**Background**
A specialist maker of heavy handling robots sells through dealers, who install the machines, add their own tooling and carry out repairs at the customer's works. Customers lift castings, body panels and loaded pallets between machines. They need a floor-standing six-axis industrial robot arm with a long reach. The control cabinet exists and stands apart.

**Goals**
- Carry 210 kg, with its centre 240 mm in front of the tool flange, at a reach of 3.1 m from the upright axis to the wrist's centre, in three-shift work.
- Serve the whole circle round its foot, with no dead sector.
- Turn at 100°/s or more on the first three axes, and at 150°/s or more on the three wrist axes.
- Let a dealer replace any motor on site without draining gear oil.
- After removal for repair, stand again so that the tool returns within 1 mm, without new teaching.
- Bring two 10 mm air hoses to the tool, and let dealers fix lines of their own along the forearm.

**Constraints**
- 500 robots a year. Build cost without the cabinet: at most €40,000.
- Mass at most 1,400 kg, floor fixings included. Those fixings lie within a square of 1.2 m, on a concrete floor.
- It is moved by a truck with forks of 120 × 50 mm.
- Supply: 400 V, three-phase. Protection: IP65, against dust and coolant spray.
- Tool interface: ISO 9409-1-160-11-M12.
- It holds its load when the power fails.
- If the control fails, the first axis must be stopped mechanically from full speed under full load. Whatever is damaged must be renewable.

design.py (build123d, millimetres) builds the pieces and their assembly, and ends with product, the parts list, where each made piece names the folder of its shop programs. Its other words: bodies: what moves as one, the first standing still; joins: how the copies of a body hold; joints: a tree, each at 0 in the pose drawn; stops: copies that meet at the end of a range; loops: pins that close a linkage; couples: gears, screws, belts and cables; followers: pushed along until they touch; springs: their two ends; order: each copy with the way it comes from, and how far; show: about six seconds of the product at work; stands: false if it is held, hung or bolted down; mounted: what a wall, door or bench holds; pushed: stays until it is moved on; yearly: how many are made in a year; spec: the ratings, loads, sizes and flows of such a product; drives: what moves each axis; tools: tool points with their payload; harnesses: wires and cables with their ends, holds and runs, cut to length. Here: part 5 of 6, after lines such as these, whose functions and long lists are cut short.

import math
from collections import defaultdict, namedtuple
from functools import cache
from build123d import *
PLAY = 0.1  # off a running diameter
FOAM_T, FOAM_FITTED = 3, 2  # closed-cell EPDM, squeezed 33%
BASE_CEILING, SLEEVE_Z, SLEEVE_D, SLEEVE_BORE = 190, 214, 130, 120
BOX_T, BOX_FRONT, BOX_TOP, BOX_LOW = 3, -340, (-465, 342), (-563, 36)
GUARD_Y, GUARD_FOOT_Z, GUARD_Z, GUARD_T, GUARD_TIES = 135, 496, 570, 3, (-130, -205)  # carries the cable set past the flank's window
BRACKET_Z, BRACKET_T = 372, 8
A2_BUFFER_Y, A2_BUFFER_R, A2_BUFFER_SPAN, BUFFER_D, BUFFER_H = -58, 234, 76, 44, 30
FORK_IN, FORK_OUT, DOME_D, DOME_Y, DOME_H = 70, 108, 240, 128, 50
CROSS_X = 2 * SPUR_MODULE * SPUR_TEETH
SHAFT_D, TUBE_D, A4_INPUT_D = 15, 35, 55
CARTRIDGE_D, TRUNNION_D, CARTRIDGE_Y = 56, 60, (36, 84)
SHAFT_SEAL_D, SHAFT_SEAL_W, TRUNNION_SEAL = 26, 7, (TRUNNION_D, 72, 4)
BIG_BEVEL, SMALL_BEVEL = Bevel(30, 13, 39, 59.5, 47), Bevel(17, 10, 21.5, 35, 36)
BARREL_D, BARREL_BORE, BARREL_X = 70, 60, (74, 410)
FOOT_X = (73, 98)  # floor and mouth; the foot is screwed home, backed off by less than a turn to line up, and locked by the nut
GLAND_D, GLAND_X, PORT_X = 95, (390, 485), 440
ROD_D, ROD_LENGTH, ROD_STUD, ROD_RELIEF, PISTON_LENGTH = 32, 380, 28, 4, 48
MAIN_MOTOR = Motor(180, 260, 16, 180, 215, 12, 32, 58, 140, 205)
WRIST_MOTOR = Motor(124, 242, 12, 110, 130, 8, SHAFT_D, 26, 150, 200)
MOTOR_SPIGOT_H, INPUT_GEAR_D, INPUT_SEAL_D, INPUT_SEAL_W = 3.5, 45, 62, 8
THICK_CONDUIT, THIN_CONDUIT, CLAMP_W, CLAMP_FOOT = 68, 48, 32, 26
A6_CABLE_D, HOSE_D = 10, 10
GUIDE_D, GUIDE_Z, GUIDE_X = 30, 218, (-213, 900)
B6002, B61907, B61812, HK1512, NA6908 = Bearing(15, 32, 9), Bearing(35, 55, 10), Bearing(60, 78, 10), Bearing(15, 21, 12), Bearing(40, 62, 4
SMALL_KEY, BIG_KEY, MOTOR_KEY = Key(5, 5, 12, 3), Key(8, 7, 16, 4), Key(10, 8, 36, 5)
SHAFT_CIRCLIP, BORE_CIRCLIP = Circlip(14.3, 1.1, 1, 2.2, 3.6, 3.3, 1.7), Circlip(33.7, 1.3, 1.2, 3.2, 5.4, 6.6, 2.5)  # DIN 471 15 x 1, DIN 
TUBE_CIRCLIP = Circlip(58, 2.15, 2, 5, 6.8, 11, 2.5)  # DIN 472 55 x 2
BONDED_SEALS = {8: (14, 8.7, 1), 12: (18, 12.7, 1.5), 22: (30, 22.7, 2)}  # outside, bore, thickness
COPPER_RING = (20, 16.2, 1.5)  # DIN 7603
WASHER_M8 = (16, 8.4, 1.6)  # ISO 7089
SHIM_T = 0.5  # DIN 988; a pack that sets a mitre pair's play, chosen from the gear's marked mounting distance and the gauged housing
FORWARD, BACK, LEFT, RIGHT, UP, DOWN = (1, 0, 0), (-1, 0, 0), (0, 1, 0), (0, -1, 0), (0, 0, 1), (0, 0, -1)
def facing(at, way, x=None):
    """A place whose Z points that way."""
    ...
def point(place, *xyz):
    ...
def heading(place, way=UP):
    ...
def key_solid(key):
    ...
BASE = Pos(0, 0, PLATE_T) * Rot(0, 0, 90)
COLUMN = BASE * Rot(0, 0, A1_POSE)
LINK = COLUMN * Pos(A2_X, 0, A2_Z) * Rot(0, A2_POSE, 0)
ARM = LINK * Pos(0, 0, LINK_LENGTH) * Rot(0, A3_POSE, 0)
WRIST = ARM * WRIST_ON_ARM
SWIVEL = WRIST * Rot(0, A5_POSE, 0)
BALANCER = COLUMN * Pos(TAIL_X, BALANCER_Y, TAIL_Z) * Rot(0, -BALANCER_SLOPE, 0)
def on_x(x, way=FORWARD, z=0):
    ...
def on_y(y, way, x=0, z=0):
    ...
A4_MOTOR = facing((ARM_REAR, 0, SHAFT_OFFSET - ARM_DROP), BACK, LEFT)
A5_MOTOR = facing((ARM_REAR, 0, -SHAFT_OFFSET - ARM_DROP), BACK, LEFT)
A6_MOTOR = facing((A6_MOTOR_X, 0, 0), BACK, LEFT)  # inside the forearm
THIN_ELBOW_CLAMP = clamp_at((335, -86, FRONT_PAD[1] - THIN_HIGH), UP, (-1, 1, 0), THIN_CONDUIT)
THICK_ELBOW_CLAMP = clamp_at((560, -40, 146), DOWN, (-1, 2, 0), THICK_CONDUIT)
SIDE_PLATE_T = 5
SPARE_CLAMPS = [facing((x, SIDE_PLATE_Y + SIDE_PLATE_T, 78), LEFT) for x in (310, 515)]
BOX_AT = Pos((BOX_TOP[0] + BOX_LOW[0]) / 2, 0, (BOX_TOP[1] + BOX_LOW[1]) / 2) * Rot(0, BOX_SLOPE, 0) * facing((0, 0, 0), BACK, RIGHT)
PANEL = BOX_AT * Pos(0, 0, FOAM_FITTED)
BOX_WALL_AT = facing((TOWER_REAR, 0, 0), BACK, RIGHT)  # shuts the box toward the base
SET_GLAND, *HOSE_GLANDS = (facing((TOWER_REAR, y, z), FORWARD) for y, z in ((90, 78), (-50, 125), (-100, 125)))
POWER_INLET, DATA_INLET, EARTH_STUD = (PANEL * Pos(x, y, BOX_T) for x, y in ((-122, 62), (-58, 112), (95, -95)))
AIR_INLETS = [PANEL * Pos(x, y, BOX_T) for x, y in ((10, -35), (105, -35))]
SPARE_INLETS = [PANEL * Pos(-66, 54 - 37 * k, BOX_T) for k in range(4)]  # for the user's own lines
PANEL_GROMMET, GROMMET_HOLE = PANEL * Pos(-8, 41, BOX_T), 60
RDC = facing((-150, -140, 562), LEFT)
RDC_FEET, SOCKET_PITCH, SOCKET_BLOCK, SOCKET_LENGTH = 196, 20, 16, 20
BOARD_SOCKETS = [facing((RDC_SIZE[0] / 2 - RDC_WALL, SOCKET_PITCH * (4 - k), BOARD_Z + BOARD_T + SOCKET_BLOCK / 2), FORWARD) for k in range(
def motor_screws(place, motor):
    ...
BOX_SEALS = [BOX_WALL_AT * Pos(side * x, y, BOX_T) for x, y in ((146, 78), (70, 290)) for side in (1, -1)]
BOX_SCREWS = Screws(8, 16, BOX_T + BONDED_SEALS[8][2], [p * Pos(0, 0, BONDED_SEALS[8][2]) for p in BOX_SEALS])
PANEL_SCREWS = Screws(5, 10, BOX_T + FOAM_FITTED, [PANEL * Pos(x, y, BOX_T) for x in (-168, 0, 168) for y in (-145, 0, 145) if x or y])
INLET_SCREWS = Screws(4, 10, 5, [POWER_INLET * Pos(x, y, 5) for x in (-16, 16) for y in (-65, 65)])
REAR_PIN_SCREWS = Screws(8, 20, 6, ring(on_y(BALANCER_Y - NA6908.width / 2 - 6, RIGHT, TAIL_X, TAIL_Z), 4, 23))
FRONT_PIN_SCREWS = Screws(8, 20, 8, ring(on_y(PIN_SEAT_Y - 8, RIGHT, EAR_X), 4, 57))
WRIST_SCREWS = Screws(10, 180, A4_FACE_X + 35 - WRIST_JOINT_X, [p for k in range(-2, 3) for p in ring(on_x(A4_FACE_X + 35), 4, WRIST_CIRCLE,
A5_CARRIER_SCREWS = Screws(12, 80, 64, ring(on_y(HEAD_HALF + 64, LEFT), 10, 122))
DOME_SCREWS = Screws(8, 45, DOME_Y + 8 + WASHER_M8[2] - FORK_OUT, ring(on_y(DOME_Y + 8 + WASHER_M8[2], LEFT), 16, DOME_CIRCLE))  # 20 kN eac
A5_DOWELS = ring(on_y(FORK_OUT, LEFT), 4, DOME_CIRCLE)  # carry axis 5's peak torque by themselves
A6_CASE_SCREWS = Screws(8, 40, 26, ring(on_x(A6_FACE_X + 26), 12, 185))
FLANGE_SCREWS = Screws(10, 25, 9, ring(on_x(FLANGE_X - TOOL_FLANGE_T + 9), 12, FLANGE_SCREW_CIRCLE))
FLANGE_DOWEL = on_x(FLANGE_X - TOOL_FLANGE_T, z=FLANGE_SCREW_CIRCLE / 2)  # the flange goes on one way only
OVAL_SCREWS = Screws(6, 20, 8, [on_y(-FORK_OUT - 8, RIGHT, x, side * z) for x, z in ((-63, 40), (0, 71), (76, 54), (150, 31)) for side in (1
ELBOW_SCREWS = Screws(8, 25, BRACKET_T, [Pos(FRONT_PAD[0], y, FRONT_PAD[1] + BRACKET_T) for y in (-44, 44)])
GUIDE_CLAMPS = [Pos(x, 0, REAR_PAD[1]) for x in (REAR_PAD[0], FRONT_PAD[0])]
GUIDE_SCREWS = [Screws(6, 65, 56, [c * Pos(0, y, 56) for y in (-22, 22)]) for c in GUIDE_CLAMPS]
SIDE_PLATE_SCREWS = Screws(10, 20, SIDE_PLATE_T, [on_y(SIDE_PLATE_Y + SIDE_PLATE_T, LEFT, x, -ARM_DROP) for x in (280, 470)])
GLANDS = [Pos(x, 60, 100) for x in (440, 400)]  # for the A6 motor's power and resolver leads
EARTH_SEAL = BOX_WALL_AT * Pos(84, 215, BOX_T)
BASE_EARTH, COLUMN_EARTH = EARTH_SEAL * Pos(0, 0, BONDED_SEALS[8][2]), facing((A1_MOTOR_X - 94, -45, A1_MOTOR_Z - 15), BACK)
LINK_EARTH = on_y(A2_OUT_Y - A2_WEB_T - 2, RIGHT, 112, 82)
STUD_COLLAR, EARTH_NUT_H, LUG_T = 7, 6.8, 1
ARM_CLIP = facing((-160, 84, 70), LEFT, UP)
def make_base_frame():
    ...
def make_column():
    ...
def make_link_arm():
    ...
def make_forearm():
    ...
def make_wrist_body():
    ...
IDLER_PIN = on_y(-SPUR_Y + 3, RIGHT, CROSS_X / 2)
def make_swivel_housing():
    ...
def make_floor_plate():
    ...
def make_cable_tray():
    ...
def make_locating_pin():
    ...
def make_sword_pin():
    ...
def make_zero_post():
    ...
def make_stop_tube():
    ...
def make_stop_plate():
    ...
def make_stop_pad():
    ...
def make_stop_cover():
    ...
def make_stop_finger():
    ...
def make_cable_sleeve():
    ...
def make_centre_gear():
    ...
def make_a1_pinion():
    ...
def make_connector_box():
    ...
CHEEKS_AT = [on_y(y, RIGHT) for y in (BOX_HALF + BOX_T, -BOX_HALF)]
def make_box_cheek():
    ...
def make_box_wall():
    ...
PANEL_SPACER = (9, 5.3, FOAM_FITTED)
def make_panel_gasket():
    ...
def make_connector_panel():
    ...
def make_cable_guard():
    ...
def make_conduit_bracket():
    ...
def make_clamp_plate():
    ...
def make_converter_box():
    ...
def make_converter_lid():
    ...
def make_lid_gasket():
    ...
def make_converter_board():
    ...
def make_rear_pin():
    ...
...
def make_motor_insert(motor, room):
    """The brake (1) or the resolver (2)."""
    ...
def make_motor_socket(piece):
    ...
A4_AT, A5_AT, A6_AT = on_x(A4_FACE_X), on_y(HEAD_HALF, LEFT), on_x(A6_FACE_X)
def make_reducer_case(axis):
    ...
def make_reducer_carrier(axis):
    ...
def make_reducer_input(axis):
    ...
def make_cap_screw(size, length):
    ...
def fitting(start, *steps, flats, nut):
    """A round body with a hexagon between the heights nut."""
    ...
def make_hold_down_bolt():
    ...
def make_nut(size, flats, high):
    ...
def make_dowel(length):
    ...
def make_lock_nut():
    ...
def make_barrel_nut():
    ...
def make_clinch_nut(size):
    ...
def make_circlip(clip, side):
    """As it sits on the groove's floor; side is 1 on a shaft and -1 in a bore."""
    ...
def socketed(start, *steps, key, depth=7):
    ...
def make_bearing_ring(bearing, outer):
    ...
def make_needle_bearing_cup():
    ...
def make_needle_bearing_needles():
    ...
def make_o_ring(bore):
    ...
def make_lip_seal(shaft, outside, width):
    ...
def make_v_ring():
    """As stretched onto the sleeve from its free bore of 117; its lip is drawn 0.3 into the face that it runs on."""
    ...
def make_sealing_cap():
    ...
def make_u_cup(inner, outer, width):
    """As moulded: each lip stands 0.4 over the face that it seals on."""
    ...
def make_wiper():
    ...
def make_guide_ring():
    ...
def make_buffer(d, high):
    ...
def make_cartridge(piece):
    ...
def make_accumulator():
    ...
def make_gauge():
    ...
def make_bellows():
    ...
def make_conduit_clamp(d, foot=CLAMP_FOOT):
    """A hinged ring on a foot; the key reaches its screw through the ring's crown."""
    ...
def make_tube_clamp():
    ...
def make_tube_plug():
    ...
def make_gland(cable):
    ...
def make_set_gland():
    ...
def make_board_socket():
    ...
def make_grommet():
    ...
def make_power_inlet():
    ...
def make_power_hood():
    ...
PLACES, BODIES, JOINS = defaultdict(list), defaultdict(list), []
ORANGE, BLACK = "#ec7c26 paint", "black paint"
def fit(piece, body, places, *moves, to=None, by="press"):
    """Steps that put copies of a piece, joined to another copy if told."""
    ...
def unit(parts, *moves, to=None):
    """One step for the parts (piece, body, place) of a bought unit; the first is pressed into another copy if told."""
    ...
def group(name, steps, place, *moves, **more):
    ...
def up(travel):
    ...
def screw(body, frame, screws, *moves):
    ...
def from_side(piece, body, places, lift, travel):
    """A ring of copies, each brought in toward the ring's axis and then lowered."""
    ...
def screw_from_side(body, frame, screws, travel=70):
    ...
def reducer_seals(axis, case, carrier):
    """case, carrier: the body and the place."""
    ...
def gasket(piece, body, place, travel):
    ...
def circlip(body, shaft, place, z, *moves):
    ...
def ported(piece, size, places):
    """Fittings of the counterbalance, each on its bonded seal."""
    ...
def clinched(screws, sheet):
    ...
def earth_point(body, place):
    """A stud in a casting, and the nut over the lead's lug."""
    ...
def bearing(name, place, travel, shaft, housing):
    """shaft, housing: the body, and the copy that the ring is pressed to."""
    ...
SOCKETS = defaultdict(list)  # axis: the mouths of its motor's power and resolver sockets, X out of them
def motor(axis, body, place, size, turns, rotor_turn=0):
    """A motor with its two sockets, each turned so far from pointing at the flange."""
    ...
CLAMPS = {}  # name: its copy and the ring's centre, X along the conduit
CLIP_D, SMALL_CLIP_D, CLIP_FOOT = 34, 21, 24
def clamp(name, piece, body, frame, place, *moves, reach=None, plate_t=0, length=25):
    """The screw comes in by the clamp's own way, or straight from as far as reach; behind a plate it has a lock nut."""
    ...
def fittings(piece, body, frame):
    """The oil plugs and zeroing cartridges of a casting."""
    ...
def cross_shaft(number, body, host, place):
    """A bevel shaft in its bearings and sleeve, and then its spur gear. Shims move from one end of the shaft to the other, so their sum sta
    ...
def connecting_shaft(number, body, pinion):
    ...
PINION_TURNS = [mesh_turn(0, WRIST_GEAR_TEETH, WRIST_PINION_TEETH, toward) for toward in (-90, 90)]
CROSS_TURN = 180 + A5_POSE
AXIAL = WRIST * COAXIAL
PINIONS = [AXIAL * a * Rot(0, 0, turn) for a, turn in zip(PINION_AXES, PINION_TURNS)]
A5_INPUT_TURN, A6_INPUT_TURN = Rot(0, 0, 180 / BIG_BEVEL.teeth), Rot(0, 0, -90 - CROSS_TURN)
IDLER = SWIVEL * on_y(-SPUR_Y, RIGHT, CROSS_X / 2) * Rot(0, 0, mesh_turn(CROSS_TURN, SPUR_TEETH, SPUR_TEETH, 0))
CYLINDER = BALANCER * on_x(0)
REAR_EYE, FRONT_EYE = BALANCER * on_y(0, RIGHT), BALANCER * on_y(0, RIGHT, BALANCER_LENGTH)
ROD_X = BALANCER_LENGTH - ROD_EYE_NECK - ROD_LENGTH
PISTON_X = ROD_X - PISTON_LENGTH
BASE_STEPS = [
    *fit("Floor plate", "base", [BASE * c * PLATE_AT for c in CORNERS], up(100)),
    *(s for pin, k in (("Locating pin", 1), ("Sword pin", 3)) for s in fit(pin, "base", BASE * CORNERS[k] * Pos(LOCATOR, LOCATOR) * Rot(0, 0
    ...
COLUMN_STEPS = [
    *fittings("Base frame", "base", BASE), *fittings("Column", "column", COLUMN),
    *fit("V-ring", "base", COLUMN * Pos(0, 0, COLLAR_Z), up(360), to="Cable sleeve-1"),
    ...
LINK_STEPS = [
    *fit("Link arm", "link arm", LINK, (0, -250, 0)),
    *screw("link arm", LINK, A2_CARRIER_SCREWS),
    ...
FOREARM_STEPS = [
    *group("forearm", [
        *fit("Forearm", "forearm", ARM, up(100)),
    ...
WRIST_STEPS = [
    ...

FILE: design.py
    *bearing("6002", AXIAL * Pos(0, 0, A6_BEARING_Z), 80, ("A6 rotor", "A6 shaft-1"), ("forearm", "Motor plate-1")),
    *fit("Bore circlip", "forearm", AXIAL * Pos(0, 0, A6_BEARING_END + PLAY / 2), up(70), to="Motor plate-1", by="snap"),
    *circlip("A6 rotor", "A6 shaft-1", AXIAL, A6_CIRCLIPS[3], up(70)),
    *(s for axis, p in zip((4, 5), PINIONS) for s in circlip(f"A{axis} rotor", f"A{axis} pinion-1", p, PINION_CIRCLIP_Z, up(80))),
    *fit("Spacer ring", "A6 with A5", AXIAL * Pos(0, 0, A6_SPACER_Z), up(80)),
    *(s for body, p in zip(("A4 rotor", "A5 with A4"), PINIONS) for s in fit("Spacer ring", body, p * Pos(0, 0, PINION_SPACER_Z), up(90))),
    *(s for axis, p, z in zip((4, 5, 6), (*PINIONS, AXIAL), (PINION_SPACER_Z, PINION_SPACER_Z, A6_SPACER_Z)) for s in fit("Coupling spring", f"A{axis} rotor", p * Pos(0, 0, z + SPRING_SEAT), up(80))),
    *fit("Coupling", "A6 rotor", AXIAL * Pos(0, 0, PLATE_HUB - COUPLING_GAP) * Rot(180, 0, 0), up(-70)),
    *group("A6 motor", motor(6, "forearm", WRIST * A6_MOTOR, WRIST_MOTOR, (180, 180)), AXIAL, up(60)),
    *screw_from_side("forearm", WRIST, motor_screws(A6_MOTOR, WRIST_MOTOR)),
    *(s for axis, p in zip((4, 5), PINIONS) for s in connecting_shaft(axis - 3, f"A{axis} rotor", p)),  # in sight, on the bench
    *fittings("Gearcase", "forearm", WRIST), *fittings("Wrist body", "wrist", WRIST)]

HAND_STEPS = [
    *group("swivel", [
        *fit("Swivel housing", "swivel", SWIVEL, up(100)),
        *fit("Trunnion seal", "swivel", SWIVEL * on_y(-FORK_IN, RIGHT), up(50), to="Swivel housing-1"),
        *bearing("61812", SWIVEL * on_y(B61812.width - CARTRIDGE_Y[1], RIGHT), 50, ("wrist", "Bearing sleeve-2"), ("swivel", None)),
        *fit("Idler pin", "swivel", SWIVEL * IDLER_PIN, up(50), to="Swivel housing-1"),
        *fit("Dowel 8x24", "swivel", [SWIVEL * p * Pos(0, 0, -12) for p in A5_DOWELS], up(20), to="Swivel housing-1"),
        *cross_shaft(1, "front cross shaft", "swivel", SWIVEL * on_y(0, RIGHT, CROSS_X) * Rot(0, 0, CROSS_TURN))], WRIST, (260, 0, 0)),
    *cross_shaft(2, "rear cross shaft", "wrist", SWIVEL * on_y(0, RIGHT) * Rot(0, 0, CROSS_TURN)),

    *group("idler", [
        *fit("Idler gear", "idler", IDLER, up(20)),
        *bearing("6002", IDLER * Pos(0, 0, IDLER_SEAT - B6002.width), -20, ("swivel", "Idler pin-1"), ("idler", "Idler gear-1")),
        *fit("Bore circlip", "idler", IDLER * Pos(0, 0, IDLER_CIRCLIP_Z + PLAY / 2), up(-10), to="Idler gear-1", by="snap")], IDLER, up(40)),
    *circlip("swivel", "Idler pin-1", SWIVEL * IDLER_PIN, IDLER_COLLAR + B6002.width, up(20)),
    *gasket("Cover gasket", "swivel", SWIVEL * on_y(-FORK_OUT, RIGHT), 20),
    *fit("Oval cover", "swivel", SWIVEL * COVER_AT, up(30)),
    *screw("swivel", SWIVEL, OVAL_SCREWS),
    *group("A5 reducer", [
        *unit([("A5 reducer carrier", "wrist", WRIST * A5_AT), ("A5 reducer case", "swivel", SWIVEL * A5_AT), ("A5 reducer input", "A5 input", WRIST * A5_AT * A5_INPUT_TURN)], up(100)),
        *reducer_seals(5, ("swivel", SWIVEL * A5_AT), ("wrist", WRIST * A5_AT)),
        *fit("Shim 35", "A5 input", WRIST * on_y(BIG_BEVEL.back, LEFT), up(-40)),
        *fit("Key 8x7", "A5 input", WRIST * on_y(0, LEFT) * A5_INPUT_TURN * TUBE_KEYS[0], up(20), to="A5 reducer input-1"),
        *fit("A5 input gear", "A5 input", WRIST * on_y(0, LEFT) * A5_INPUT_TURN, up(-40), to="A5 reducer input-1")], WRIST * A5_AT, up(100)),
    *screw("wrist", WRIST, A5_CARRIER_SCREWS),
    *fit("Dome", "swivel", SWIVEL * DOME_AT, up(50)),
    *fit("Dome washer", "swivel", [SWIVEL * p for p in DOME_WASHERS.places], up(40)),
    *screw("swivel", SWIVEL, DOME_SCREWS),
    *group("A6 reducer", [
        *unit([("A6 reducer case", "swivel", SWIVEL * A6_AT), ("A6 reducer carrier", "flange", SWIVEL * A6_AT), ("A6 reducer input", "A6 input", SWIVEL * A6_AT * A6_INPUT_TURN)], up(100)),
        *reducer_seals(6, ("swivel", SWIVEL * A6_AT), ("flange", SWIVEL * A6_AT)),
        *fit("A6 bevel gear", "A6 input", SWIVEL * on_x(CROSS_X) * A6_INPUT_TURN, up(-30), to="A6 reducer input-1")], SWIVEL * A6_AT, up(60)),
    *screw("swivel", SWIVEL, A6_CASE_SCREWS),
    *fit("Dowel 8x24", "flange", SWIVEL * FLANGE_DOWEL * Pos(0, 0, -12), up(20), to="A6 reducer carrier-1"),
    *fit("Tool flange", "flange", SWIVEL * FLANGE_AT, up(30)),
    *screw("flange", SWIVEL, FLANGE_SCREWS),
    *fittings("Swivel housing", "swivel", SWIVEL), *fittings("Dome", "swivel", SWIVEL)]

ARM_STEPS = [
    *group("wrist", WRIST_STEPS, WRIST, (1200, 0, 0)),  # rods through the motors' openings carry the shafts' free ends in
    *screw("forearm", WRIST, WRIST_SCREWS),
    *(s for axis, at, turn in zip((4, 5), (A4_MOTOR, A5_MOTOR), PINION_TURNS) for s in (
        *group(f"A{axis} motor", motor(axis, "forearm", ARM * at, WRIST_MOTOR, (0, 0), turn), ARM * at, up(60)),
        *(s for pair in ((0, 1), (2, 3)) for s in from_side("Screw M8x25", "forearm", [ARM * motor_screws(at, WRIST_MOTOR).places[k] for k in pair], 27, 70)))),
    *group("elbow bracket", [
        *fit("Elbow bracket", "forearm", ARM * ELBOW_AT, up(40)),
        *clamp("thin elbow", "Thin clamp", "forearm", ARM, THIN_ELBOW_CLAMP, plate_t=BRACKET_T)], ARM, up(120)),
    *screw("forearm", ARM, ELBOW_SCREWS),
    *clamp("thick elbow", "Thick clamp", "forearm", ARM, THICK_ELBOW_CLAMP),
    *clamp("arm", "Small clip", "forearm", ARM, ARM_CLIP),
    *fit("Tube clamp", "forearm", [ARM * c for c in GUIDE_CLAMPS], up(40), to="Guide tube-1", by="clamp"),
    *fit("Guide tube", "forearm", ARM * on_x(GUIDE_X[0], z=GUIDE_Z), up(460)),
    *fit("Tube plug", "forearm", ARM * on_x(GUIDE_X[1], z=GUIDE_Z), up(20), to="Guide tube-1"),
    *(s for screws in GUIDE_SCREWS for s in screw("forearm", ARM, screws)),
    *fit("Side plate", "forearm", ARM * SIDE_PLATE_AT, up(-40)),
    *screw("forearm", ARM, SIDE_PLATE_SCREWS),
    *(s for k, c in enumerate(SPARE_CLAMPS) for s in clamp(f"spare {k}", "Thin clamp", "forearm", ARM, c, plate_t=SIDE_PLATE_T))]

BALANCER_STEPS = [
    *group("counterbalance", [
        *fit("Cylinder head", "cylinder", CYLINDER, up(50)),
        *fit("Barrel", "cylinder", CYLINDER, up(-40), to="Cylinder head-1", by="weld"),
        *fit("Manifold", "cylinder", [CYLINDER * p for p in PORTS], up(30), to="Cylinder head-1", by="weld"),
        *fit("Rod seal", "cylinder", CYLINDER * Pos(0, 0, ROD_SEAL_X + SEAL_W) * Rot(180, 0, 0), up(-50), to="Cylinder head-1"),  # folded into its groove
        *fit("Rod bush", "cylinder", CYLINDER * Pos(0, 0, ROD_BUSH_X), up(30), to="Cylinder head-1"),
        *fit("Rod wiper", "cylinder", CYLINDER * Pos(0, 0, GLAND_X[1] - WIPER_W), up(20), to="Cylinder head-1"),
        *group("rod", [
            *fit("Piston", "rod", CYLINDER * Pos(0, 0, PISTON_X), up(-40)),
            *fit("Piston seal", "rod", CYLINDER * Pos(0, 0, PISTON_X + PISTON.grooves[0][2]), up(-35), to="Piston-1"),  # stretched into its groove
            *(s for groove, way in zip(PISTON.grooves[1:], (-20, 20)) for s in fit("Guide ring", "rod", CYLINDER * Pos(0, 0, PISTON_X + groove[2]), up(way), to="Piston-1", by="snap")),
            *fit("Piston rod", "rod", CYLINDER * Pos(0, 0, ROD_X), up(50))], CYLINDER, up(-560)),  # with thread locker, as is the rod eye
        *fit("Barrel nut", "cylinder", CYLINDER * Pos(0, 0, FOOT_X[1]), up(-50)),
        *group("eye", [
            *fit("Cylinder foot", "cylinder", CYLINDER, up(30)),
            *fit("Cylinder eye", "cylinder", REAR_EYE, (-30, 0, 0), to="Cylinder foot-1", by="weld"),
            *bearing("NA6908", REAR_EYE * Pos(0, 0, -NA6908.width / 2), 60, ("column", None), ("cylinder", "Cylinder eye-1")),
            *fit("Breather", "cylinder", CYLINDER * BREATHER_AT, up(20)),
            *fit("Grease nipple", "cylinder", REAR_EYE * NIPPLE_AT, up(20))], CYLINDER, up(-40)),
        *fit("Bellows", "rod", CYLINDER, up(280), to="Piston rod-1", by="clamp"),
        *fit("Rod eye", "rod", FRONT_EYE, (40, 0, 0)),
        *bearing("NA6908", FRONT_EYE * Pos(0, 0, -NA6908.width / 2), 60, ("link arm", "Front pin-1"), ("rod", "Rod eye-1")),
        *fit("Thrust ring", "link arm", [FRONT_EYE, FRONT_EYE * Rot(180, 0, 0)], up(20)),
        *fit("Grease nipple", "rod", FRONT_EYE * ROD_NIPPLE_AT, up(20)),
        *(s for piece, p in zip(("Bleed valve", "Taper plug M8"), PORTS) for s in fit(piece, "cylinder", CYLINDER * p * BLEED_PORT, up(20))),
        *ported("Accumulator", 22, [CYLINDER * p * ACCUMULATOR_PORT for p in PORTS]),
        *ported("Pressure gauge", 12, [CYLINDER * PORTS[0] * SIDE_PORTS[1]]),
        *ported("Burst disc", 12, [CYLINDER * PORTS[0] * SIDE_PORTS[0]]),
        *ported("Filling valve", 12, [CYLINDER * PORTS[1] * p for p in SIDE_PORTS])],
        BALANCER, (0, -150, 0), turn={"at": point(REAR_EYE), "axis": heading(REAR_EYE), "angle": 14}),
    *fit("Retaining plate", "column", COLUMN * RETAINER_AT, up(30)),
    *screw("column", COLUMN, REAR_PIN_SCREWS),
    *fit("Front pin", "link arm", LINK * FRONT_PIN_AT, up(190)),
    *screw("link arm", LINK, FRONT_PIN_SCREWS)]

BOX_STEPS = [
    *group("box", [
        *fit("Connector box", "base", BASE * BOX_AT, up(20)),
        *clinched(PANEL_SCREWS, "Connector box-1"),
        *fit("Box wall", "base", BASE * BOX_WALL_AT, up(-60), to="Connector box-1", by="weld"),
        *(s for p, way in zip(CHEEKS_AT, (-30, 30)) for s in fit("Box cheek", "base", BASE * p, up(way), to="Connector box-1", by="weld")),
        *fit("Cable set gland", "base", BASE * SET_GLAND, up(30)),
        *fit("Hose gland", "base", [BASE * p for p in HOSE_GLANDS], up(20)),
        *(s for size, glands in ((50, [SET_GLAND]), (20, HOSE_GLANDS)) for s in fit(f"Gland nut M{size}", "base", [BASE * p * facing((0, 0, -BOX_T), DOWN) for p in glands], up(40), (80, 0, 0), up(200)))], BASE, (-120, 0, 0)),
    *fit("Bonded seal M8", "base", [BASE * p for p in (*BOX_SEALS, EARTH_SEAL)], up(220)),
    *screw("base", BASE, BOX_SCREWS, up(220)),
    *earth_point("base", BASE * BASE_EARTH),
    *fit("Panel gasket", "base", BASE * BOX_AT * Pos(0, 0, (FOAM_FITTED - FOAM_T) / 2), up(20), to="Connector box-1", by="glue"),
    *fit("Panel spacer", "base", [BASE * p * Pos(0, 0, -PANEL_SCREWS.grip) for p in PANEL_SCREWS.places], up(20)),
    *group("panel", [
        *fit("Connector panel", "base", BASE * PANEL, up(20)),
        *clinched(INLET_SCREWS, "Connector panel-1"),
        *fit("Power inlet", "base", BASE * POWER_INLET, up(40)),
        *screw("base", BASE, INLET_SCREWS),
        *fit("Data inlet", "base", BASE * DATA_INLET, up(40)),
        *fit("Air inlet", "base", [BASE * p for p in AIR_INLETS], up(40)),
        *fit("Blanking cap", "base", [BASE * p for p in SPARE_INLETS], up(20)),
        *fit("Panel grommet", "base", BASE * PANEL_GROMMET, up(20), to="Connector panel-1", by="snap"),
        *fit("Earth stud", "base", BASE * EARTH_STUD, up(40)),
        *fit("Earth nut", "base", BASE * EARTH_STUD * Pos(0, 0, STUD_COLLAR), up(20)),
        *(s for z in (BOX_T, BOX_T + EARTH_NUT_H + LUG_T) for s in fit("Earth nut", "base", BASE * EARTH_STUD * facing((0, 0, -z), DOWN), up(30)))], BASE * PANEL, up(60)),
    *screw("base", BASE, PANEL_SCREWS),
    *fit("Power plug", "base", BASE * POWER_INLET, up(40), to="Power inlet-1", by="clamp")]
JOINS += [[f"Box cheek-{k}", "Box wall-1", "weld"] for k in (1, 2)]
ORDER = BASE_STEPS + COLUMN_STEPS + LINK_STEPS + FOREARM_STEPS + ARM_STEPS + HAND_STEPS + BALANCER_STEPS + BOX_STEPS


# ================================================================ wiring
# The drives, the 24 V supply and the stop circuit are in the controller's cabinet, which is left out.
# 400 V, three phases from each axis's drive -> power inlet -> single cores in an insulating sleeve, which bear axis 1's twist (those of A6 go on from the elbow in a jacket) -> M40 socket (M23 on the wrist's motors), pins 1, 2 and 6, earth on 3
# 24 V, 1 A from each axis's brake output -> two cores in the same sleeve -> pins 4 and 5
# 24 V, 0.4 A and the RS-422 link -> data inlet -> data cable -> resolver converter J7
# Resolver and winding thermistor of axis n -> resolver cable -> resolver converter Jn
# Earth: cabinet -> stud on the panel -> base frame; the motors' earth cores -> column and forearm; a lead from the column -> link arm
POWER_CORES = [("U", "black"), ("V", "brown"), ("PE", "green-yellow"), ("BRAKE+", "red"), ("BRAKE-", "blue"), ("W", "grey")]
# axis: mm2, and amps at rated torque through gears of 80%, with 1.2 N m/A on the main motors and 0.93 on the wrist's; the bundle bears all six at once
MOTOR_FEEDS = {1: (10, 20), 2: (10, 24), 3: (10, 24), 4: (2.5, 10.4), 5: (2.5, 9.5), 6: (2.5, 8.7)}
RESOLVER_CORES = [("EXC{}A", "red"), ("EXC{}B", "blue"), ("SIN{}+", "yellow"), ("SIN{}-", "green"), ("COS{}+", "pink"), ("COS{}-", "grey"), ("TEMP{}", "white"), ("GND", "brown")]
DATA_CORES = [("+24V", "red"), ("GND", "blue"), ("TX+", "yellow"), ("TX-", "green"), ("RX+", "pink"), ("RX-", "grey")]
THIN_COVER, THICK_COVER, TOOL_COVER = "conduit 36", "conduit 52", "conduit 29"


def hold(name):
    copy, place = CLAMPS[name]
    return {"by": copy, "at": point(place), "along": heading(place, FORWARD)}


def gland_hold(copy, place):
    return {"by": copy, **breakout(place, up(9), UP)}


def breakout(frame, at, along):
    return {"at": point(frame, *at), "along": heading(frame, along)}


def end(copy, by, place, way=FORWARD, **more):
    return {"on": copy, "by": by, "at": point(place), "out": heading(place, way), **more}


def loose_end(body, frame, at, way):
    return {"by": "open", "body": body, "at": point(frame, *at), "out": heading(frame, way)}


def led(frame, *spots):
    return [list(point(frame, *spot)) for spot in spots]


def covered(cover, *via):
    return {"via": list(via), "cover": cover}


def motor_core(axis, pin):
    """Net, the inlet's pin, colour, mm2 and amps."""
    (net, colour), (mm2, amps) = POWER_CORES[pin - 1], MOTOR_FEEDS[axis]
    return f"{net}{axis}", 6 * (axis - 1) + pin, colour, *((1, 1) if net.startswith("BRAKE") else (mm2, amps * (net != "PE")))


def power_core(axis, pin):
    net, inlet, colour, mm2, amps = motor_core(axis, pin)
    return [net, f"inlet.{inlet}", f"M{axis}.{pin}" if axis < 6 else f"A6 jacket.{pin}", f"{mm2} mm2 flex 600 V {colour}", amps]


def jacketed_core(axis, pin):
    net, _, colour, mm2, amps = motor_core(axis, pin)
    return [net, str(pin), str(pin), f"{colour} {mm2} mm2", amps]


CABLE_SET = {
    "name": "Cable set", "after": "Panel gasket-1",
    "ends": {"inlet": end("Power plug-1", "heavy-duty 36", BASE * POWER_INLET * Pos(0, 0, -16), DOWN, drawn="Power inlet-1", amps=40, fitted_in_place=True),
             "column earth": end("Earth stud-1", "ring M8", COLUMN * COLUMN_EARTH * Pos(0, 0, STUD_COLLAR), RIGHT),
             "link earth": end("Earth stud-2", "ring M8", LINK * LINK_EARTH * Pos(0, 0, STUD_COLLAR), BACK),
             "data": end("Data inlet-1", "lead", BASE * DATA_INLET * Pos(0, 0, -14), DOWN),
             "A6 jacket": {"by": "strip", "body": "forearm", **breakout(ARM, (312, -18, 142), (2, 4, 1))},  # potted in a shrink boot
             **{f"{kind}{axis}": end(copy, by, mouth, keyed="marked with its axis, and cut to reach no other", fitted_in_place=True, **({"after": "@A6 motor"} if axis == 6 else {}))
                for axis, pair in SOCKETS.items() for (copy, mouth), kind, by in zip(pair, "MR", ("M40 6" if axis < 4 else "M23 6", "M17 8"))},
             **{f"J{k}": end(f"Board socket-{k}", "M12 8", COLUMN * RDC * p * Pos(0, 0, SOCKET_LENGTH), UP, keyed="marked with its axis", fitted_in_place=True) for k, p in enumerate(BOARD_SOCKETS, 1)}},
    "holds": {**{name: hold(name) for name in ("turret", "exit", "inner", "foot", "head", "thin elbow", "arm")},
              **{f"{kind} gland": {"by": f"{kind.title()} gland-1", **breakout(ARM * p, up(9), DOWN)} for kind, p in zip(("power", "resolver"), GLANDS)},
              "fan": breakout(COLUMN, (62, -45, 562), (1, 3, 0)), "front": breakout(COLUMN, (62, 40, 565), (-1, 3, 0)),
              **{name: {"tie": "Cable guard-1", "after": "Cable guard-1", **breakout(COLUMN, (x, GUARD_Y - CLIP_D / 2, GUARD_Z), BACK)} for name, x in zip(("side", "guard"), GUARD_TIES)},
              "base": gland_hold("Cable set gland-1", BASE * SET_GLAND), "rear": breakout(COLUMN, (-255, 108, 575), (-4, -1, 0)),
              "top": breakout(ARM, (-40, 118, 150), BACK)},
    "runs": [
        covered("ties", "inlet", 250, "base"), ["data", 345, *led(BASE, (-445, 66, 200)), "base"],
        # The cores lie loose in their sleeve, in a loop that winds on and off round axis 1
        covered("sleeve", "base", 1400, *led(BASE, (-200, 150, 50), (20, 200, 45), (190, 90, 45), (170, -70, 55), (60, -50, 100), (0, 15, 200), (-20, 25, 400)), "turret"),
        covered("sleeve", "turret", 222, *led(COLUMN, (-35, 55, 562), (-75, 112, 572)), "side", 75, "guard", 52, "rear", 275, *led(COLUMN, (-335, 45, 555)), "exit"),
        *([f"J{k}", 125 + 5 * abs(k - 4), "fan"] for k in range(1, 8)),
        covered("ties", "fan", 90, "front", 252, *led(COLUMN, (0, 125, 565)), "side"),
        covered("sleeve", "rear", 340, *led(COLUMN, (-335, 70, 600)), "M1"), ["rear", 395, *led(COLUMN, (-345, 30, 610), (-345, -90, 620)), "R1"],
        covered("sleeve", "turret", 475, *led(COLUMN, (0, 70, 600), (90, 100, 570), (180, 115, 510)), "M2"), ["front", 295, *led(COLUMN, (100, 130, 550), (210, 150, 550)), "R2"],
        covered(THIN_COVER, "exit", 585, *led(COLUMN, (-335, -220, 505), (-240, -305, 450)), "inner", 660, *led(COLUMN, (260, -325, 415), (375, -305, 510)), "foot",
                1002, *led(LINK, (-25, -298, 400), (15, -302, 900)), "head", 890, *led(LINK, (80, -345, 1380), (280, -320, 1530)), "thin elbow"),
        covered("sleeve", "thin elbow", 490, *led(ARM, (275, -20, 140), (240, 85, 140), (100, 118, 145)), "top", 165, *led(ARM, (-130, 119, 135)), "arm"),
        # A loop behind the forearm's web lets the A6 motor be plugged while it is still outside the arm
        covered("sleeve", "thin elbow", 80, "A6 jacket"), ["A6 jacket", 245, *led(ARM, (360, 45, 175), (425, 60, 175)), "power gland", 660, *led(ARM, (410, 55, 20), (340, 55, -30), (370, 58, -100), (520, 70, -85)), "M6"],
        ["thin elbow", 290, *led(ARM, (305, -20, 132), (335, 45, 150), (385, 60, 160)), "resolver gland", 640, *led(ARM, (370, 66, 30), (280, 85, 15), (290, 92, -60), (480, 95, -40)), "R6"],
        ["exit", 170, *led(COLUMN, (-335, -70, 520), (-288, -85, 492)), "column earth"], ["foot", 220, *led(LINK, (5, -292, 90), (40, -240, 70), (80, -178, 82)), "link earth"],
        covered("sleeve", "top", 295, *led(ARM, (-170, 100, 130)), "M4"), ["top", 315, *led(ARM, (-200, 105, 110)), "R4"],
        covered("sleeve", "arm", 280, *led(ARM, (-175, 105, -70)), "M5"), ["arm", 325, *led(ARM, (-190, 105, -90)), "R5"],
        covered("sleeve", "arm", 420, *led(ARM, (-168, 115, -100), (-140, 160, -175)), "M3"), ["arm", 460, *led(ARM, (-160, 130, -120), (-135, 200, -195)), "R3"]],
    "wires": [["PE", "column earth.1", "link earth.1", "6 mm2 flex green-yellow"], *(power_core(axis, pin) for axis in range(1, 7) for pin in range(1, 7))],
    "cables": [
        {"kind": "4x2.5+2x1 robot cable 600 V", "d": A6_CABLE_D, "from": "A6 jacket", "to": "M6", "cores": [jacketed_core(6, pin) for pin in range(1, 7)]},  # the forearm's gland seals on its jacket
        *({"kind": "8x0.25 screened robot cable, twisted pairs", "d": 6.8, "from": f"J{axis}", "to": f"R{axis}",
           "cores": [[net.format(axis), str(k + 1), str(k + 1), colour, 0.05] for k, (net, colour) in enumerate(RESOLVER_CORES)]} for axis in range(1, 7)),
        {"kind": "6x0.25 screened robot cable, twisted pairs", "d": 6.2, "from": "data", "to": "J7",
         "cores": [[net, str(k + 1), str(k + 1), colour, 0.4 if k < 2 else 0.03] for k, (net, colour) in enumerate(DATA_CORES)]}]}

TOOL_SUPPLY = {
    "name": "Tool air supply", "after": "Panel gasket-1",
    "ends": {**{f"air{k + 1}": end(f"Air inlet-{k + 1}", "fitting", BASE * p * Pos(0, 0, -22), DOWN) for k, p in enumerate(AIR_INLETS)},
             "tool": loose_end("forearm", ARM, (1131, 189, -425), (-2, 3, 1))},
    "holds": {**{name: hold(name) for name in ("well", "left", "tail", "outer", "low", "high", "thick elbow")},
              **{f"gland{k}": gland_hold(f"Hose gland-{k}", BASE * p) for k, p in enumerate(HOSE_GLANDS, 1)}, "base hoses": breakout(BASE, (-245, -85, 100), (6, -1, -2))},
    "runs": [["air1", 210, *led(BASE, (-440, 10, 110)), "gland1", 125, "base hoses"], ["air2", 205, *led(BASE, (-450, -140, 130)), "gland2", 120, "base hoses"],
             ["base hoses", 850, *led(BASE, (-150, -110, 70), (0, -90, 100), (20, -20, 230), (20, -20, 400)), "well"],
             covered(THICK_COVER, "well", 596, *led(COLUMN, (-10, 15, 750), (-90, 85, 790), (-201, 190, 735)), "left", 527, *led(COLUMN, (-440, 205, 575), (-535, 90, 540)), "tail",
                     745, *led(COLUMN, (-475, -290, 490), (-299, -400, 460)), "outer", 720, *led(COLUMN, (266, -475, 425), (400, -460, 470), (430, -452, 640)), "low", 880, "high",
                     1195, *led(LINK, (70, -480, 1335), (380, -400, 1600)), "thick elbow"),
             covered(TOOL_COVER, "thick elbow", 1200, *led(ARM, (550, 70, 175), (790, 120, 145), (1020, 210, -60), (1080, 240, -320)), "tool")],
    "cables": [{"kind": "PU hose 10x7", "d": HOSE_D, "from": f"air{k}", "to": "tool"} for k in (1, 2)]}

EARTH_LEAD = {
    "name": "Earth lead", "after": "Panel gasket-1",
    "ends": {"panel": end("Earth stud-4", "ring M8", BASE * EARTH_STUD * Pos(0, 0, -BOX_T - EARTH_NUT_H), (1, -1, 0), row=heading(BASE * PANEL, DOWN)),
             "frame": end("Earth stud-3", "ring M8", BASE * BASE_EARTH * Pos(0, 0, STUD_COLLAR), (1, -1, 0))},
    "runs": [["panel", 300, *led(BASE, (-450, -155, 110)), "frame"]],
    "wires": [["PE", "panel.1", "frame.1", "10 mm2 flex green-yellow"]]}

HARNESSES = [CABLE_SET, TOOL_SUPPLY, EARTH_LEAD]

# ================================================================ assembly
def copies(piece, shape):
    return [place * shape for place in PLACES[piece]]


if __name__ == "__main__":
    assembly = Compound(children=[
        *copies("Floor plate", make_floor_plate()),  # Floor plate
        *copies("Locating pin", make_locating_pin()),  # Locating pin
        *copies("Sword pin", make_sword_pin()),  # Sword pin
        *copies("Base frame", make_base_frame()),  # Base frame
        *copies("Cable sleeve", make_cable_sleeve()),  # Cable sleeve
        *copies("Centre gear", make_centre_gear()),  # Centre gear
        *copies("Stop tube", make_stop_tube()),  # Stop tube
        *copies("Stop plate", make_stop_plate()),  # Stop plate
        *copies("Stop pad", make_stop_pad()),  # Stop pad
        *copies("Stop cover", make_stop_cover()),  # Stop cover
        *copies("Zero post", make_zero_post()),  # Zero post
        *copies("Connector box", make_connector_box()),  # Connector box
        *copies("Box cheek", make_box_cheek()),  # Box cheek
        *copies("Box wall", make_box_wall()),  # Box wall
        *copies("Panel gasket", make_panel_gasket()),  # Panel gasket
        *copies("Connector panel", make_connector_panel()),  # Connector panel
        *copies("Cable tray", make_cable_tray()),  # Cable tray
        *copies("Column", make_column()),  # Column
        *copies("Stop finger", make_stop_finger()),  # Stop finger
        *copies("A1 pinion", make_a1_pinion()),  # A1 pinion
        *copies("Converter box", make_converter_box()),  # Converter box
        *copies("Converter board", make_converter_board()),  # Converter board
        *copies("Converter lid", make_converter_lid()),  # Converter lid
        *copies("Conduit bracket", make_conduit_bracket()),  # Conduit bracket
        *copies("Clamp plate", make_clamp_plate()),  # Clamp plate
        *copies("Cable guard", make_cable_guard()),  # Cable guard
        *copies("Rear pin", make_rear_pin()),  # Rear pin
        *copies("Retaining plate", make_retaining_plate()),  # Retaining plate
        *copies("Front pin", make_front_pin()),  # Front pin
        *copies("Thrust ring", make_thrust_ring()),  # Thrust ring
        *copies("Cylinder eye", make_cylinder_eye()),  # Cylinder eye
        *copies("Cylinder foot", make_cylinder_foot()),  # Cylinder foot
        *copies("Barrel", make_barrel()),  # Barrel
        *copies("Cylinder head", make_cylinder_head()),  # Cylinder head
        *copies("Manifold", make_manifold()),  # Manifold
        *copies("Piston", make_piston()),  # Piston
        *copies("Piston rod", make_piston_rod()),  # Piston rod
        *copies("Rod eye", make_rod_eye()),  # Rod eye
        *copies("Link arm", make_link_arm()),  # Link arm
        *copies("Forearm", make_forearm()),  # Forearm
        *copies("Elbow bracket", make_elbow_bracket()),  # Elbow bracket
        *copies("Side plate", make_side_plate()),  # Side plate
        *copies("Guide tube", make_guide_tube()),  # Guide tube
        *copies("Coupling", make_coupling()),  # Coupling
        *copies("Spacer ring", make_spacer_ring()),  # Spacer ring
        *copies("Motor plate", make_motor_plate()),  # Motor plate
        *copies("Gearcase", make_gearcase()),  # Gearcase
        *copies("A4 pinion", make_a4_pinion()),  # A4 pinion
        *copies("A5 pinion", make_a5_pinion()),  # A5 pinion
        *copies("A4 gear", make_a4_gear()),  # A4 gear
        *copies("A5 gear", make_a5_gear()),  # A5 gear
        *copies("A5 tube", make_a5_tube()),  # A5 tube
        *copies("A6 shaft", make_a6_shaft()),  # A6 shaft
        *copies("Wrist body", make_wrist_body()),  # Wrist body
        *copies("A5 bevel gear", make_a5_bevel_gear()),  # A5 bevel gear
        *copies("A5 input gear", make_a5_input_gear()),  # A5 input gear
        *copies("A6 bevel gear", make_a6_bevel_gear()),  # A6 bevel gear
        *copies("Cross shaft", make_cross_shaft()),  # Cross shaft
        *copies("Bearing sleeve", make_bearing_sleeve()),  # Bearing sleeve
        *copies("Spur gear", make_spur_gear()),  # Spur gear
        *copies("Idler gear", make_idler_gear()),  # Idler gear
        *copies("Idler pin", make_idler_pin()),  # Idler pin
        *copies("Swivel housing", make_swivel_housing()),  # Swivel housing
        *copies("Dome", make_dome()),  # Dome
        *copies("Oval cover", make_oval_cover()),  # Oval cover
        *copies("Tool flange", make_tool_flange()),  # Tool flange
        *copies("Cover gasket", make_cover_gasket()),  # Cover gasket
        *copies("Lid gasket", make_lid_gasket()),  # Lid gasket
        *copies("Main motor", make_stator(MAIN_MOTOR)),  # Main motor
        *copies("Main rotor", make_rotor(MAIN_MOTOR)),  # Main rotor
        *copies("Main brake", make_motor_insert(MAIN_MOTOR, 1)),  # Main brake
        *copies("Main resolver", make_motor_insert(MAIN_MOTOR, 2)),  # Main resolver
        *copies("Wrist motor", make_stator(WRIST_MOTOR)),  # Wrist motor
        *copies("Wrist rotor", make_rotor(WRIST_MOTOR)),  # Wrist rotor
        *copies("Wrist brake", make_motor_insert(WRIST_MOTOR, 1)),  # Wrist brake
        *copies("Wrist resolver", make_motor_insert(WRIST_MOTOR, 2)),  # Wrist resolver
        *copies("A1 reducer case", make_reducer_case(1)),  # A1 reducer case
        *copies("A1 reducer carrier", make_reducer_carrier(1)),  # A1 reducer carrier
        *copies("A1 reducer input", make_reducer_input(1)),  # A1 reducer input
        *copies("A2 reducer case", make_reducer_case(2)),  # A2 reducer case
        *copies("A2 reducer carrier", make_reducer_carrier(2)),  # A2 reducer carrier
        *copies("A2 reducer input", make_reducer_input(2)),  # A2 reducer input
        *copies("A3 reducer case", make_reducer_case(3)),  # A3 reducer case
        *copies("A3 reducer carrier", make_reducer_carrier(3)),  # A3 reducer carrier
        *copies("A3 reducer input", make_reducer_input(3)),  # A3 reducer input
        *copies("A4 reducer case", make_reducer_case(4)),  # A4 reducer case
        *copies("A4 reducer carrier", make_reducer_carrier(4)),  # A4 reducer carrier
        *copies("A4 reducer input", make_reducer_input(4)),  # A4 reducer input
        *copies("A5 reducer case", make_reducer_case(5)),  # A5 reducer case
        *copies("A5 reducer carrier", make_reducer_carrier(5)),  # A5 reducer carrier
        *copies("A5 reducer input", make_reducer_input(5)),  # A5 reducer input
        *copies("A6 reducer case", make_reducer_case(6)),  # A6 reducer case
        *copies("A6 reducer carrier", make_reducer_carrier(6)),  # A6 reducer carrier
        *copies("A6 reducer input", make_reducer_input(6)),  # A6 reducer input
        *copies("6002 inner ring", make_bearing_ring(B6002, False)),  # 6002 inner ring
        *copies("6002 outer ring", make_bearing_ring(B6002, True)),  # 6002 outer ring
        *copies("61907 inner ring", make_bearing_ring(B61907, False)),  # 61907 inner ring
        *copies("61907 outer ring", make_bearing_ring(B61907, True)),  # 61907 outer ring
        *copies("61812 inner ring", make_bearing_ring(B61812, False)),  # 61812 inner ring

        *copies("61812 outer ring", make_bearing_ring(B61812, True)),  # 61812 outer ring
        *copies("NA6908 inner ring", make_bearing_ring(NA6908, False)),  # NA6908 inner ring
        *copies("NA6908 outer ring", make_bearing_ring(NA6908, True)),  # NA6908 outer ring
        *copies("O-ring 98", make_o_ring(98)),  # O-ring 98
        *copies("O-ring 118", make_o_ring(118)),  # O-ring 118
        *copies("O-ring 130", make_o_ring(130)),  # O-ring 130
        *copies("O-ring 142", make_o_ring(142)),  # O-ring 142
        *copies("O-ring 165", make_o_ring(165)),  # O-ring 165
        *copies("O-ring 175", make_o_ring(175)),  # O-ring 175
        *copies("O-ring 196", make_o_ring(196)),  # O-ring 196
        *copies("O-ring 275", make_o_ring(275)),  # O-ring 275
        *copies("O-ring 332", make_o_ring(332)),  # O-ring 332
        *copies("O-ring 428", make_o_ring(428)),  # O-ring 428
        *copies("Needle cup", make_needle_bearing_cup()),  # Needle cup
        *copies("Needles", make_needle_bearing_needles()),  # Needles
        *copies("Earth nut", make_nut(8, 13, EARTH_NUT_H)),  # Earth nut
        *copies("Motor socket", make_motor_socket("Motor socket")),  # Motor socket
        *copies("Power socket", make_motor_socket("Power socket")),  # Power socket
        *copies("Resolver socket", make_motor_socket("Resolver socket")),  # Resolver socket
        *copies("Anchor rod", plain(-75, (20, 0))),  # Anchor rod
        *copies("Anchor washer", tube(37, 21, 3)),  # Anchor washer
        *copies("Anchor nut", make_nut(20, 30, 18)),  # Anchor nut
        *copies("Hold-down bolt", make_hold_down_bolt()),  # Hold-down bolt
        *copies("Hold-down washer", tube(44, 25, 4)),  # Hold-down washer
        *copies("Dome washer", tube(*WASHER_M8)),  # Dome washer
        *copies("Connecting shaft", tube(*SHAFT_TUBE)),  # Connecting shaft
        *copies("Coupling spring", make_coupling_spring()),  # Coupling spring
        *copies("Shaft circlip", make_circlip(SHAFT_CIRCLIP, 1)),  # Shaft circlip
        *copies("Bore circlip", make_circlip(BORE_CIRCLIP, -1)),  # Bore circlip
        *copies("Tube circlip", make_circlip(TUBE_CIRCLIP, -1)),  # Tube circlip
        *copies("Shaft seal", make_lip_seal(SHAFT_D, SHAFT_SEAL_D, SHAFT_SEAL_W)),  # Shaft seal
        *copies("Trunnion seal", make_lip_seal(*TRUNNION_SEAL)),  # Trunnion seal
        *copies("Gearcase seal", make_gearcase_seal()),  # Gearcase seal
        *copies("Rod bush", tube(*ROD_BUSH)),  # Rod bush
        *copies("Barrel nut", make_barrel_nut()),  # Barrel nut
        *copies("Bonded seal M8", tube(*BONDED_SEALS[8])),  # Bonded seal M8
        *copies("Bonded seal M12", tube(*BONDED_SEALS[12])),  # Bonded seal M12
        *copies("Bonded seal M22", tube(*BONDED_SEALS[22])),  # Bonded seal M22
        *copies("Copper ring", tube(*COPPER_RING)),  # Copper ring
        *copies("Shim 15", tube(21, SHAFT_D + PLAY, SHIM_T)),  # Shim 15
        *copies("Shim 35", tube(45, TUBE_D + PLAY, SHIM_T)),  # Shim 35
        *copies("Taper plug M8", socketed(-8, (8, 0), key=4, depth=4)),  # Taper plug M8
        *copies("Taper plug M10", socketed(-8, (10, 0), key=5, depth=4)),  # Taper plug M10
        *copies("Taper plug M16", socketed(-10, (16, 0), key=8, depth=5)),  # Taper plug M16
        *copies("Lock nut", make_lock_nut()),  # Lock nut
        *copies("Clinch nut M4", make_clinch_nut(4)),  # Clinch nut M4
        *copies("Clinch nut M5", make_clinch_nut(5)),  # Clinch nut M5
        *copies("Tube plug", make_tube_plug()),  # Tube plug
        *copies("Panel spacer", tube(*PANEL_SPACER)),  # Panel spacer
        *copies("Key 5x5", key_solid(SMALL_KEY)),  # Key 5x5
        *copies("Key 8x7", key_solid(BIG_KEY)),  # Key 8x7
        *copies("Dowel 8x24", make_dowel(24)),  # Dowel 8x24
        *copies("Dowel 8x40", make_dowel(40)),  # Dowel 8x40
        *copies("Sleeve seal", make_lip_seal(SLEEVE_D, 160, 12)),  # Sleeve seal
        *copies("V-ring", make_v_ring()),  # V-ring
        *copies("Input seal", make_lip_seal(INPUT_GEAR_D, INPUT_SEAL_D, INPUT_SEAL_W)),  # Input seal
        *copies("Sealing cap", make_sealing_cap()),  # Sealing cap
        *copies("Rod seal", make_u_cup(ROD_D, ROD_D + 10, SEAL_W - 1)),  # Rod seal
        *copies("Rod wiper", make_wiper()),  # Rod wiper
        *copies("Piston seal", make_u_cup(BARREL_BORE - 10, BARREL_BORE, SEAL_W - 1)),  # Piston seal
        *copies("Guide ring", make_guide_ring()),  # Guide ring
        *copies("Oil plug", socketed(-12, (16, 0), (21, 3), key=8)),  # Oil plug
        *copies("Zeroing cartridge", make_cartridge("Zeroing cartridge")),  # Zeroing cartridge
        *copies("Short cartridge", make_cartridge("Short cartridge")),  # Short cartridge
        *copies("Long cartridge", make_cartridge("Long cartridge")),  # Long cartridge
        *copies("Grease nipple", fitting(-5.5, (6, 0), (4.5, 6), (6.5, 10), flats=7, nut=(0, 3))),  # Grease nipple
        *copies("Breather", fitting(-7, (6, 0), (10, 16), (20, 32), flats=11, nut=(0, 6))),  # Breather
        *copies("Buffer", make_buffer(BUFFER_D, BUFFER_H)),  # Buffer
        *copies("Accumulator", make_accumulator()),  # Accumulator
        *copies("Pressure gauge", make_gauge()),  # Pressure gauge
        *copies("Burst disc", fitting(-13.5, (12, 0), (16, 20), flats=19, nut=(0, 12))),  # Burst disc
        *copies("Filling valve", fitting(-13.5, (12, 0), (14, 14), (20, 30), flats=19, nut=(0, 8))),  # Filling valve
        *copies("Bleed valve", fitting(-8, (8, 0), (10, 12), (16, 24), flats=17, nut=(0, 7))),  # Bleed valve
        *copies("Bellows", make_bellows()),  # Bellows
        *copies("Thick clamp", make_conduit_clamp(THICK_CONDUIT)),  # Thick clamp
        *copies("Thin clamp", make_conduit_clamp(THIN_CONDUIT)),  # Thin clamp
        *copies("Harness clip", make_conduit_clamp(CLIP_D, CLIP_FOOT)),  # Harness clip
        *copies("Small clip", make_conduit_clamp(SMALL_CLIP_D, CLIP_FOOT)),  # Small clip
        *copies("Power gland", make_gland(A6_CABLE_D)),  # Power gland
        *copies("Resolver gland", make_gland(6.8)),  # Resolver gland
        *copies("Hose gland", make_gland(HOSE_D)),  # Hose gland
        *copies("Cable set gland", make_set_gland()),  # Cable set gland
        *copies("Gland nut M20", make_nut(20, 24, 3)),  # Gland nut M20
        *copies("Gland nut M50", make_nut(50, 60, 5)),  # Gland nut M50
        *copies("Tube clamp", make_tube_clamp()),  # Tube clamp
        *copies("Power inlet", make_power_inlet()),  # Power inlet
        *copies("Power plug", make_power_hood()),  # Power plug
        *copies("Data inlet", fitting(-14, (20, 0), (21, 22), flats=24, nut=(0, 5))),  # Data inlet
        *copies("Board socket", make_board_socket()),  # Board socket
        *copies("Socket nut", make_nut(12, 15, 3)),  # Socket nut
        *copies("Air inlet", fitting(-22, (20, 24), flats=24, nut=(0, 8))),  # Air inlet
        *copies("Panel grommet", make_grommet()),  # Panel grommet
        *copies("Blanking cap", fitting(-7, (20, 0), (19, 14), flats=22, nut=(0, 4))),  # Blanking cap
        *copies("Earth stud", fitting(-18, (8, 22), flats=13, nut=(0, STUD_COLLAR))),  # Earth stud
        *copies("Screw M3x6", make_cap_screw(3, 6)),  # Screw M3x6
        *copies("Screw M3x10", make_cap_screw(3, 10)),  # Screw M3x10
        *copies("Screw M4x10", make_cap_screw(4, 10)),  # Screw M4x10
        *copies("Screw M5x10", make_cap_screw(5, 10)),  # Screw M5x10
        *copies("Screw M6x12", make_cap_screw(6, 12)),  # Screw M6x12
        *copies("Screw M6x16", make_cap_screw(6, 16)),  # Screw M6x16
        *copies("Screw M6x20", make_cap_screw(6, 20)),  # Screw M6x20
        *copies("Screw M6x30", make_cap_screw(6, 30)),  # Screw M6x30
        *copies("Screw M6x65", make_cap_screw(6, 65)),  # Screw M6x65
        *copies("Screw M8x16", make_cap_screw(8, 16)),  # Screw M8x16
        *copies("Screw M8x20", make_cap_screw(8, 20)),  # Screw M8x20
        *copies("Screw M8x25", make_cap_screw(8, 25)),  # Screw M8x25
        *copies("Screw M8x40", make_cap_screw(8, 40)),  # Screw M8x40
        *copies("Screw M8x45", make_cap_screw(8, 45)),  # Screw M8x45
        *copies("Screw M10x20", make_cap_screw(10, 20)),  # Screw M10x20
        *copies("Screw M10x25", make_cap_screw(10, 25)),  # Screw M10x25
        *copies("Screw M10x30", make_cap_screw(10, 30)),  # Screw M10x30
        *copies("Screw M10x35", make_cap_screw(10, 35)),  # Screw M10x35
        *copies("Screw M10x40", make_cap_screw(10, 40)),  # Screw M10x40
        *copies("Screw M10x55", make_cap_screw(10, 55)),  # Screw M10x55
        *copies("Screw M10x180", make_cap_screw(10, 180)),  # Screw M10x180
        *copies("Screw M12x35", make_cap_screw(12, 35)),  # Screw M12x35
        *copies("Screw M12x45", make_cap_screw(12, 45)),  # Screw M12x45
        *copies("Screw M12x60", make_cap_screw(12, 60)),  # Screw M12x60
        *copies("Screw M12x65", make_cap_screw(12, 65)),  # Screw M12x65
        *copies("Screw M12x80", make_cap_screw(12, 80)),  # Screw M12x80
        *copies("Screw M12x120", make_cap_screw(12, 120)),  # Screw M12x120
        *copies("Screw M16x55", make_cap_screw(16, 55)),  # Screw M16x55
        *copies("Screw M16x65", make_cap_screw(16, 65)),  # Screw M16x65
    ])


# ================================================================ product
def male(d, pitch, z0, z1):
    return {"male": True, "d": d, "pitch": pitch, "from": [0, 0, z0], "to": [0, 0, z1]}


def female(*sizes):
    return {**male(*sizes), "male": False}


def taps(holes):
    return [{"male": False, "d": h.d, "pitch": h.pitch, "from": point(h.place), "to": point(h.place, 0, 0, -h.thread)} for h in holes if h.thread]


def made(name, material, finish, threads=()):
    return name, {"folder": name.lower().replace(" ", "_"), "material": material, "finish": finish, **({"threads": threads} if threads else {})}


def bought(name, sold_as, *facts):
    return name, {"bought": sold_as, **{k: v for k, v in zip(("material", "finish", "grams", "threads"), facts) if v}}


GEAR_STEEL = "case-hardening steel 16MnCr5"
# name as sold; grams of housing with stator, rotor, brake and resolver
MOTOR_UNITS = {"Main": ("AC servo motor 7.5 kW, 400 V, 36 N m and 30 A at stall, 75 N m peak, to 5500 rpm, with 24 V brake and resolver", MAIN_MOTOR, (16500, 6000, 3000, 300)),
               "Wrist": ("AC servo motor 3.3 kW, 400 V, 11 N m and 12 A at stall, 26 N m peak, to 7000 rpm, with 24 V brake and resolver", WRIST_MOTOR, (7200, 2200, 1200, 200))}
# name as sold; grams of case, carrier and input
REDUCER_UNITS = {1: ("hollow cycloidal reducer 56:1, 4900 N m, with main bearings and seals", (46000, 56000, 9000)),
                 2: ("cycloidal reducer 267:1, 7000 N m, with main bearings, seals and input gear", (22000, 48000, 900)),
                 3: ("cycloidal reducer 252:1, 6000 N m, with main bearings, seals and input gear", (11000, 25000, 2800)),
                 4: ("hollow cycloidal reducer 56:1, 1700 N m, with main bearings and seals", (8500, 12000, 1700)),
                 5: ("cycloidal reducer 61:1, 1700 N m, with main bearings and seals", (5000, 9500, 800)),
                 6: ("cycloidal reducer 154:1, 1000 N m, with main bearings and seals", (3500, 6800, 250))}
BEARING_UNITS = {"6002": "sealed deep groove ball bearing 15 x 32 x 9, C3", "61907": "ball bearing 61907, 35 x 55 x 10", "61812": "sealed ball bearing 61812, 60 x 78 x 10",
                 "NA6908": "sealed needle roller bearing NA6908, 40 x 62 x 40"}
NEEDLE_UNIT = "drawn cup needle bearing HK1512, 15 x 21 x 12"
PIECES = dict([
    made("Floor plate", "mild steel S235", BLACK),
    made("Locating pin", "steel C45", "blackened steel"),
    made("Sword pin", "steel C45", "blackened steel"),
    made("Base frame", "ductile iron", BLACK),
    made("Cable sleeve", "structural steel S355", "chrome"),
    made("Centre gear", GEAR_STEEL, "bright steel"),
    made("Stop tube", "mild steel S235", BLACK),
    made("Stop plate", "structural steel S355", BLACK),
    made("Stop pad", "rubber NBR", "black rubber"),
    made("Stop cover", "mild steel S235", BLACK),
    made("Zero post", "steel C45", "blackened steel"),
    made("Connector box", "steel DC01", BLACK),
    made("Box cheek", "steel DC01", BLACK),
    made("Box wall", "steel DC01", BLACK),
    made("Panel gasket", "foam", "black rubber"),
    made("Connector panel", "steel DC01", BLACK),
    made("Cable tray", "mild steel S235", BLACK),
    made("Column", "ductile iron", ORANGE),
    made("Stop finger", "alloy steel 42CrMo4", ORANGE),  # quenched and tempered: 490 MPa in its rim while the stop's tube folds
    made("A1 pinion", GEAR_STEEL, "bright steel"),
    made("Converter box", "aluminium 6061-T6", "black anodised aluminium"),
    made("Converter board", "FR4", "green plastic"),
    made("Converter lid", "aluminium 5052-H32", "black anodised aluminium"),
    made("Conduit bracket", "mild steel S235", BLACK),
    made("Clamp plate", "mild steel S235", BLACK),
    made("Cable guard", "steel DC01", BLACK),
    made("Rear pin", "alloy steel 42CrMo4", "blackened steel"),
    made("Retaining plate", "steel C45", "blackened steel"),
    made("Front pin", "alloy steel 42CrMo4", "blackened steel"),
    made("Thrust ring", "ductile iron", "blackened steel"),
    made("Cylinder eye", "structural steel S355", BLACK),
    made("Cylinder foot", "structural steel S355", BLACK, [female(BARREL_D, BARREL_PITCH, FOOT_X[0] + 6, FOOT_X[1])]),
    made("Barrel", "structural steel S355", BLACK, [male(BARREL_D, BARREL_PITCH, BARREL_X[0], BARREL_X[0] + BARREL_THREAD)]),
    made("Cylinder head", "structural steel S355", BLACK),
    made("Manifold", "structural steel S355", BLACK),
    made("Piston", "ductile iron", "bright steel", taps(PISTON_HOLES)),
    made("Piston rod", "alloy steel 42CrMo4", "chrome", [male(STUD_D, STUD_PITCH, -ROD_STUD, -ROD_RELIEF), male(STUD_D, STUD_PITCH, ROD_LENGTH + ROD_RELIEF, ROD_LENGTH + ROD_STUD)]),
    made("Rod eye", "steel C45", BLACK, taps(ROD_EYE_HOLES)),
    made("Link arm", "ductile iron", ORANGE),
    made("Forearm", "aluminium A356", ORANGE),
    made("Elbow bracket", "mild steel S235", BLACK),
    made("Side plate", "aluminium 5052-H32", "aluminium"),
    made("Guide tube", "mild steel S235", BLACK),
    made("Coupling", GEAR_STEEL, "bright steel"),
    made("Spacer ring", "steel C45", "bright steel"),
    made("Motor plate", "aluminium A356", ORANGE),
    made("Gearcase", "aluminium A356", ORANGE),
    made("A4 pinion", GEAR_STEEL, "bright steel"),
    made("A5 pinion", GEAR_STEEL, "bright steel"),
    made("A4 gear", GEAR_STEEL, "bright steel"),
    made("A5 gear", GEAR_STEEL, "bright steel"),
    made("A5 tube", "alloy steel 42CrMo4", "bright steel"),
    made("A6 shaft", GEAR_STEEL, "bright steel"),
    made("Wrist body", "ductile iron", ORANGE),
    made("A5 bevel gear", GEAR_STEEL, "bright steel"),
    made("A5 input gear", GEAR_STEEL, "bright steel"),
    made("A6 bevel gear", GEAR_STEEL, "bright steel"),
    made("Cross shaft", GEAR_STEEL, "bright steel"),
    made("Bearing sleeve", "steel C45", "bright steel"),
    made("Spur gear", GEAR_STEEL, "bright steel"),
    made("Idler gear", GEAR_STEEL, "bright steel"),
    made("Idler pin", "steel C45", "bright steel"),
    made("Swivel housing", "ductile iron", ORANGE),
    made("Dome", "aluminium A356", ORANGE),
    made("Oval cover", "aluminium A356", ORANGE),
    made("Tool flange", "alloy steel 42CrMo4", "blackened steel"),
    made("Cover gasket", "rubber NBR", "black rubber"),
    made("Lid gasket", "rubber NBR", "black rubber"),
    bought("O-ring 98", "ORING 98x2.5", "rubber NBR"),
    bought("O-ring 118", "ORING 118x2.5", "rubber NBR"),
    bought("O-ring 130", "ORING 130x2.5", "rubber NBR"),
    bought("O-ring 142", "ORING 142x2.5", "rubber NBR"),
    bought("O-ring 165", "ORING 165x2.5", "rubber NBR"),
    bought("O-ring 175", "ORING 175x2.5", "rubber NBR"),
    bought("O-ring 196", "ORING 196x2.5", "rubber NBR"),
    bought("O-ring 275", "ORING 275x2.5", "rubber NBR"),
    bought("O-ring 332", "ORING 332x2.5", "rubber NBR"),
    bought("O-ring 428", "ORING 428x2.5", "rubber NBR"),
    bought("Needle cup", NEEDLE_UNIT, "case-hardened sheet steel", "bright steel", 6.05),
    bought("Needles", NEEDLE_UNIT, "bearing steel 100Cr6", "bright steel", 4.95),
    bought("Earth nut", "ISO4032 M8"),
    bought("Motor socket", "angled M23 motor socket, rotatable, 630 V 28 A, IP67", "zinc", BLACK, 70, [male(16, 1, 0, -6)]),
    bought("Power socket", "angled M40 motor socket, rotatable, 630 V 70 A, IP67", "zinc", BLACK, 210, [male(16, 1, 0, -6)]),
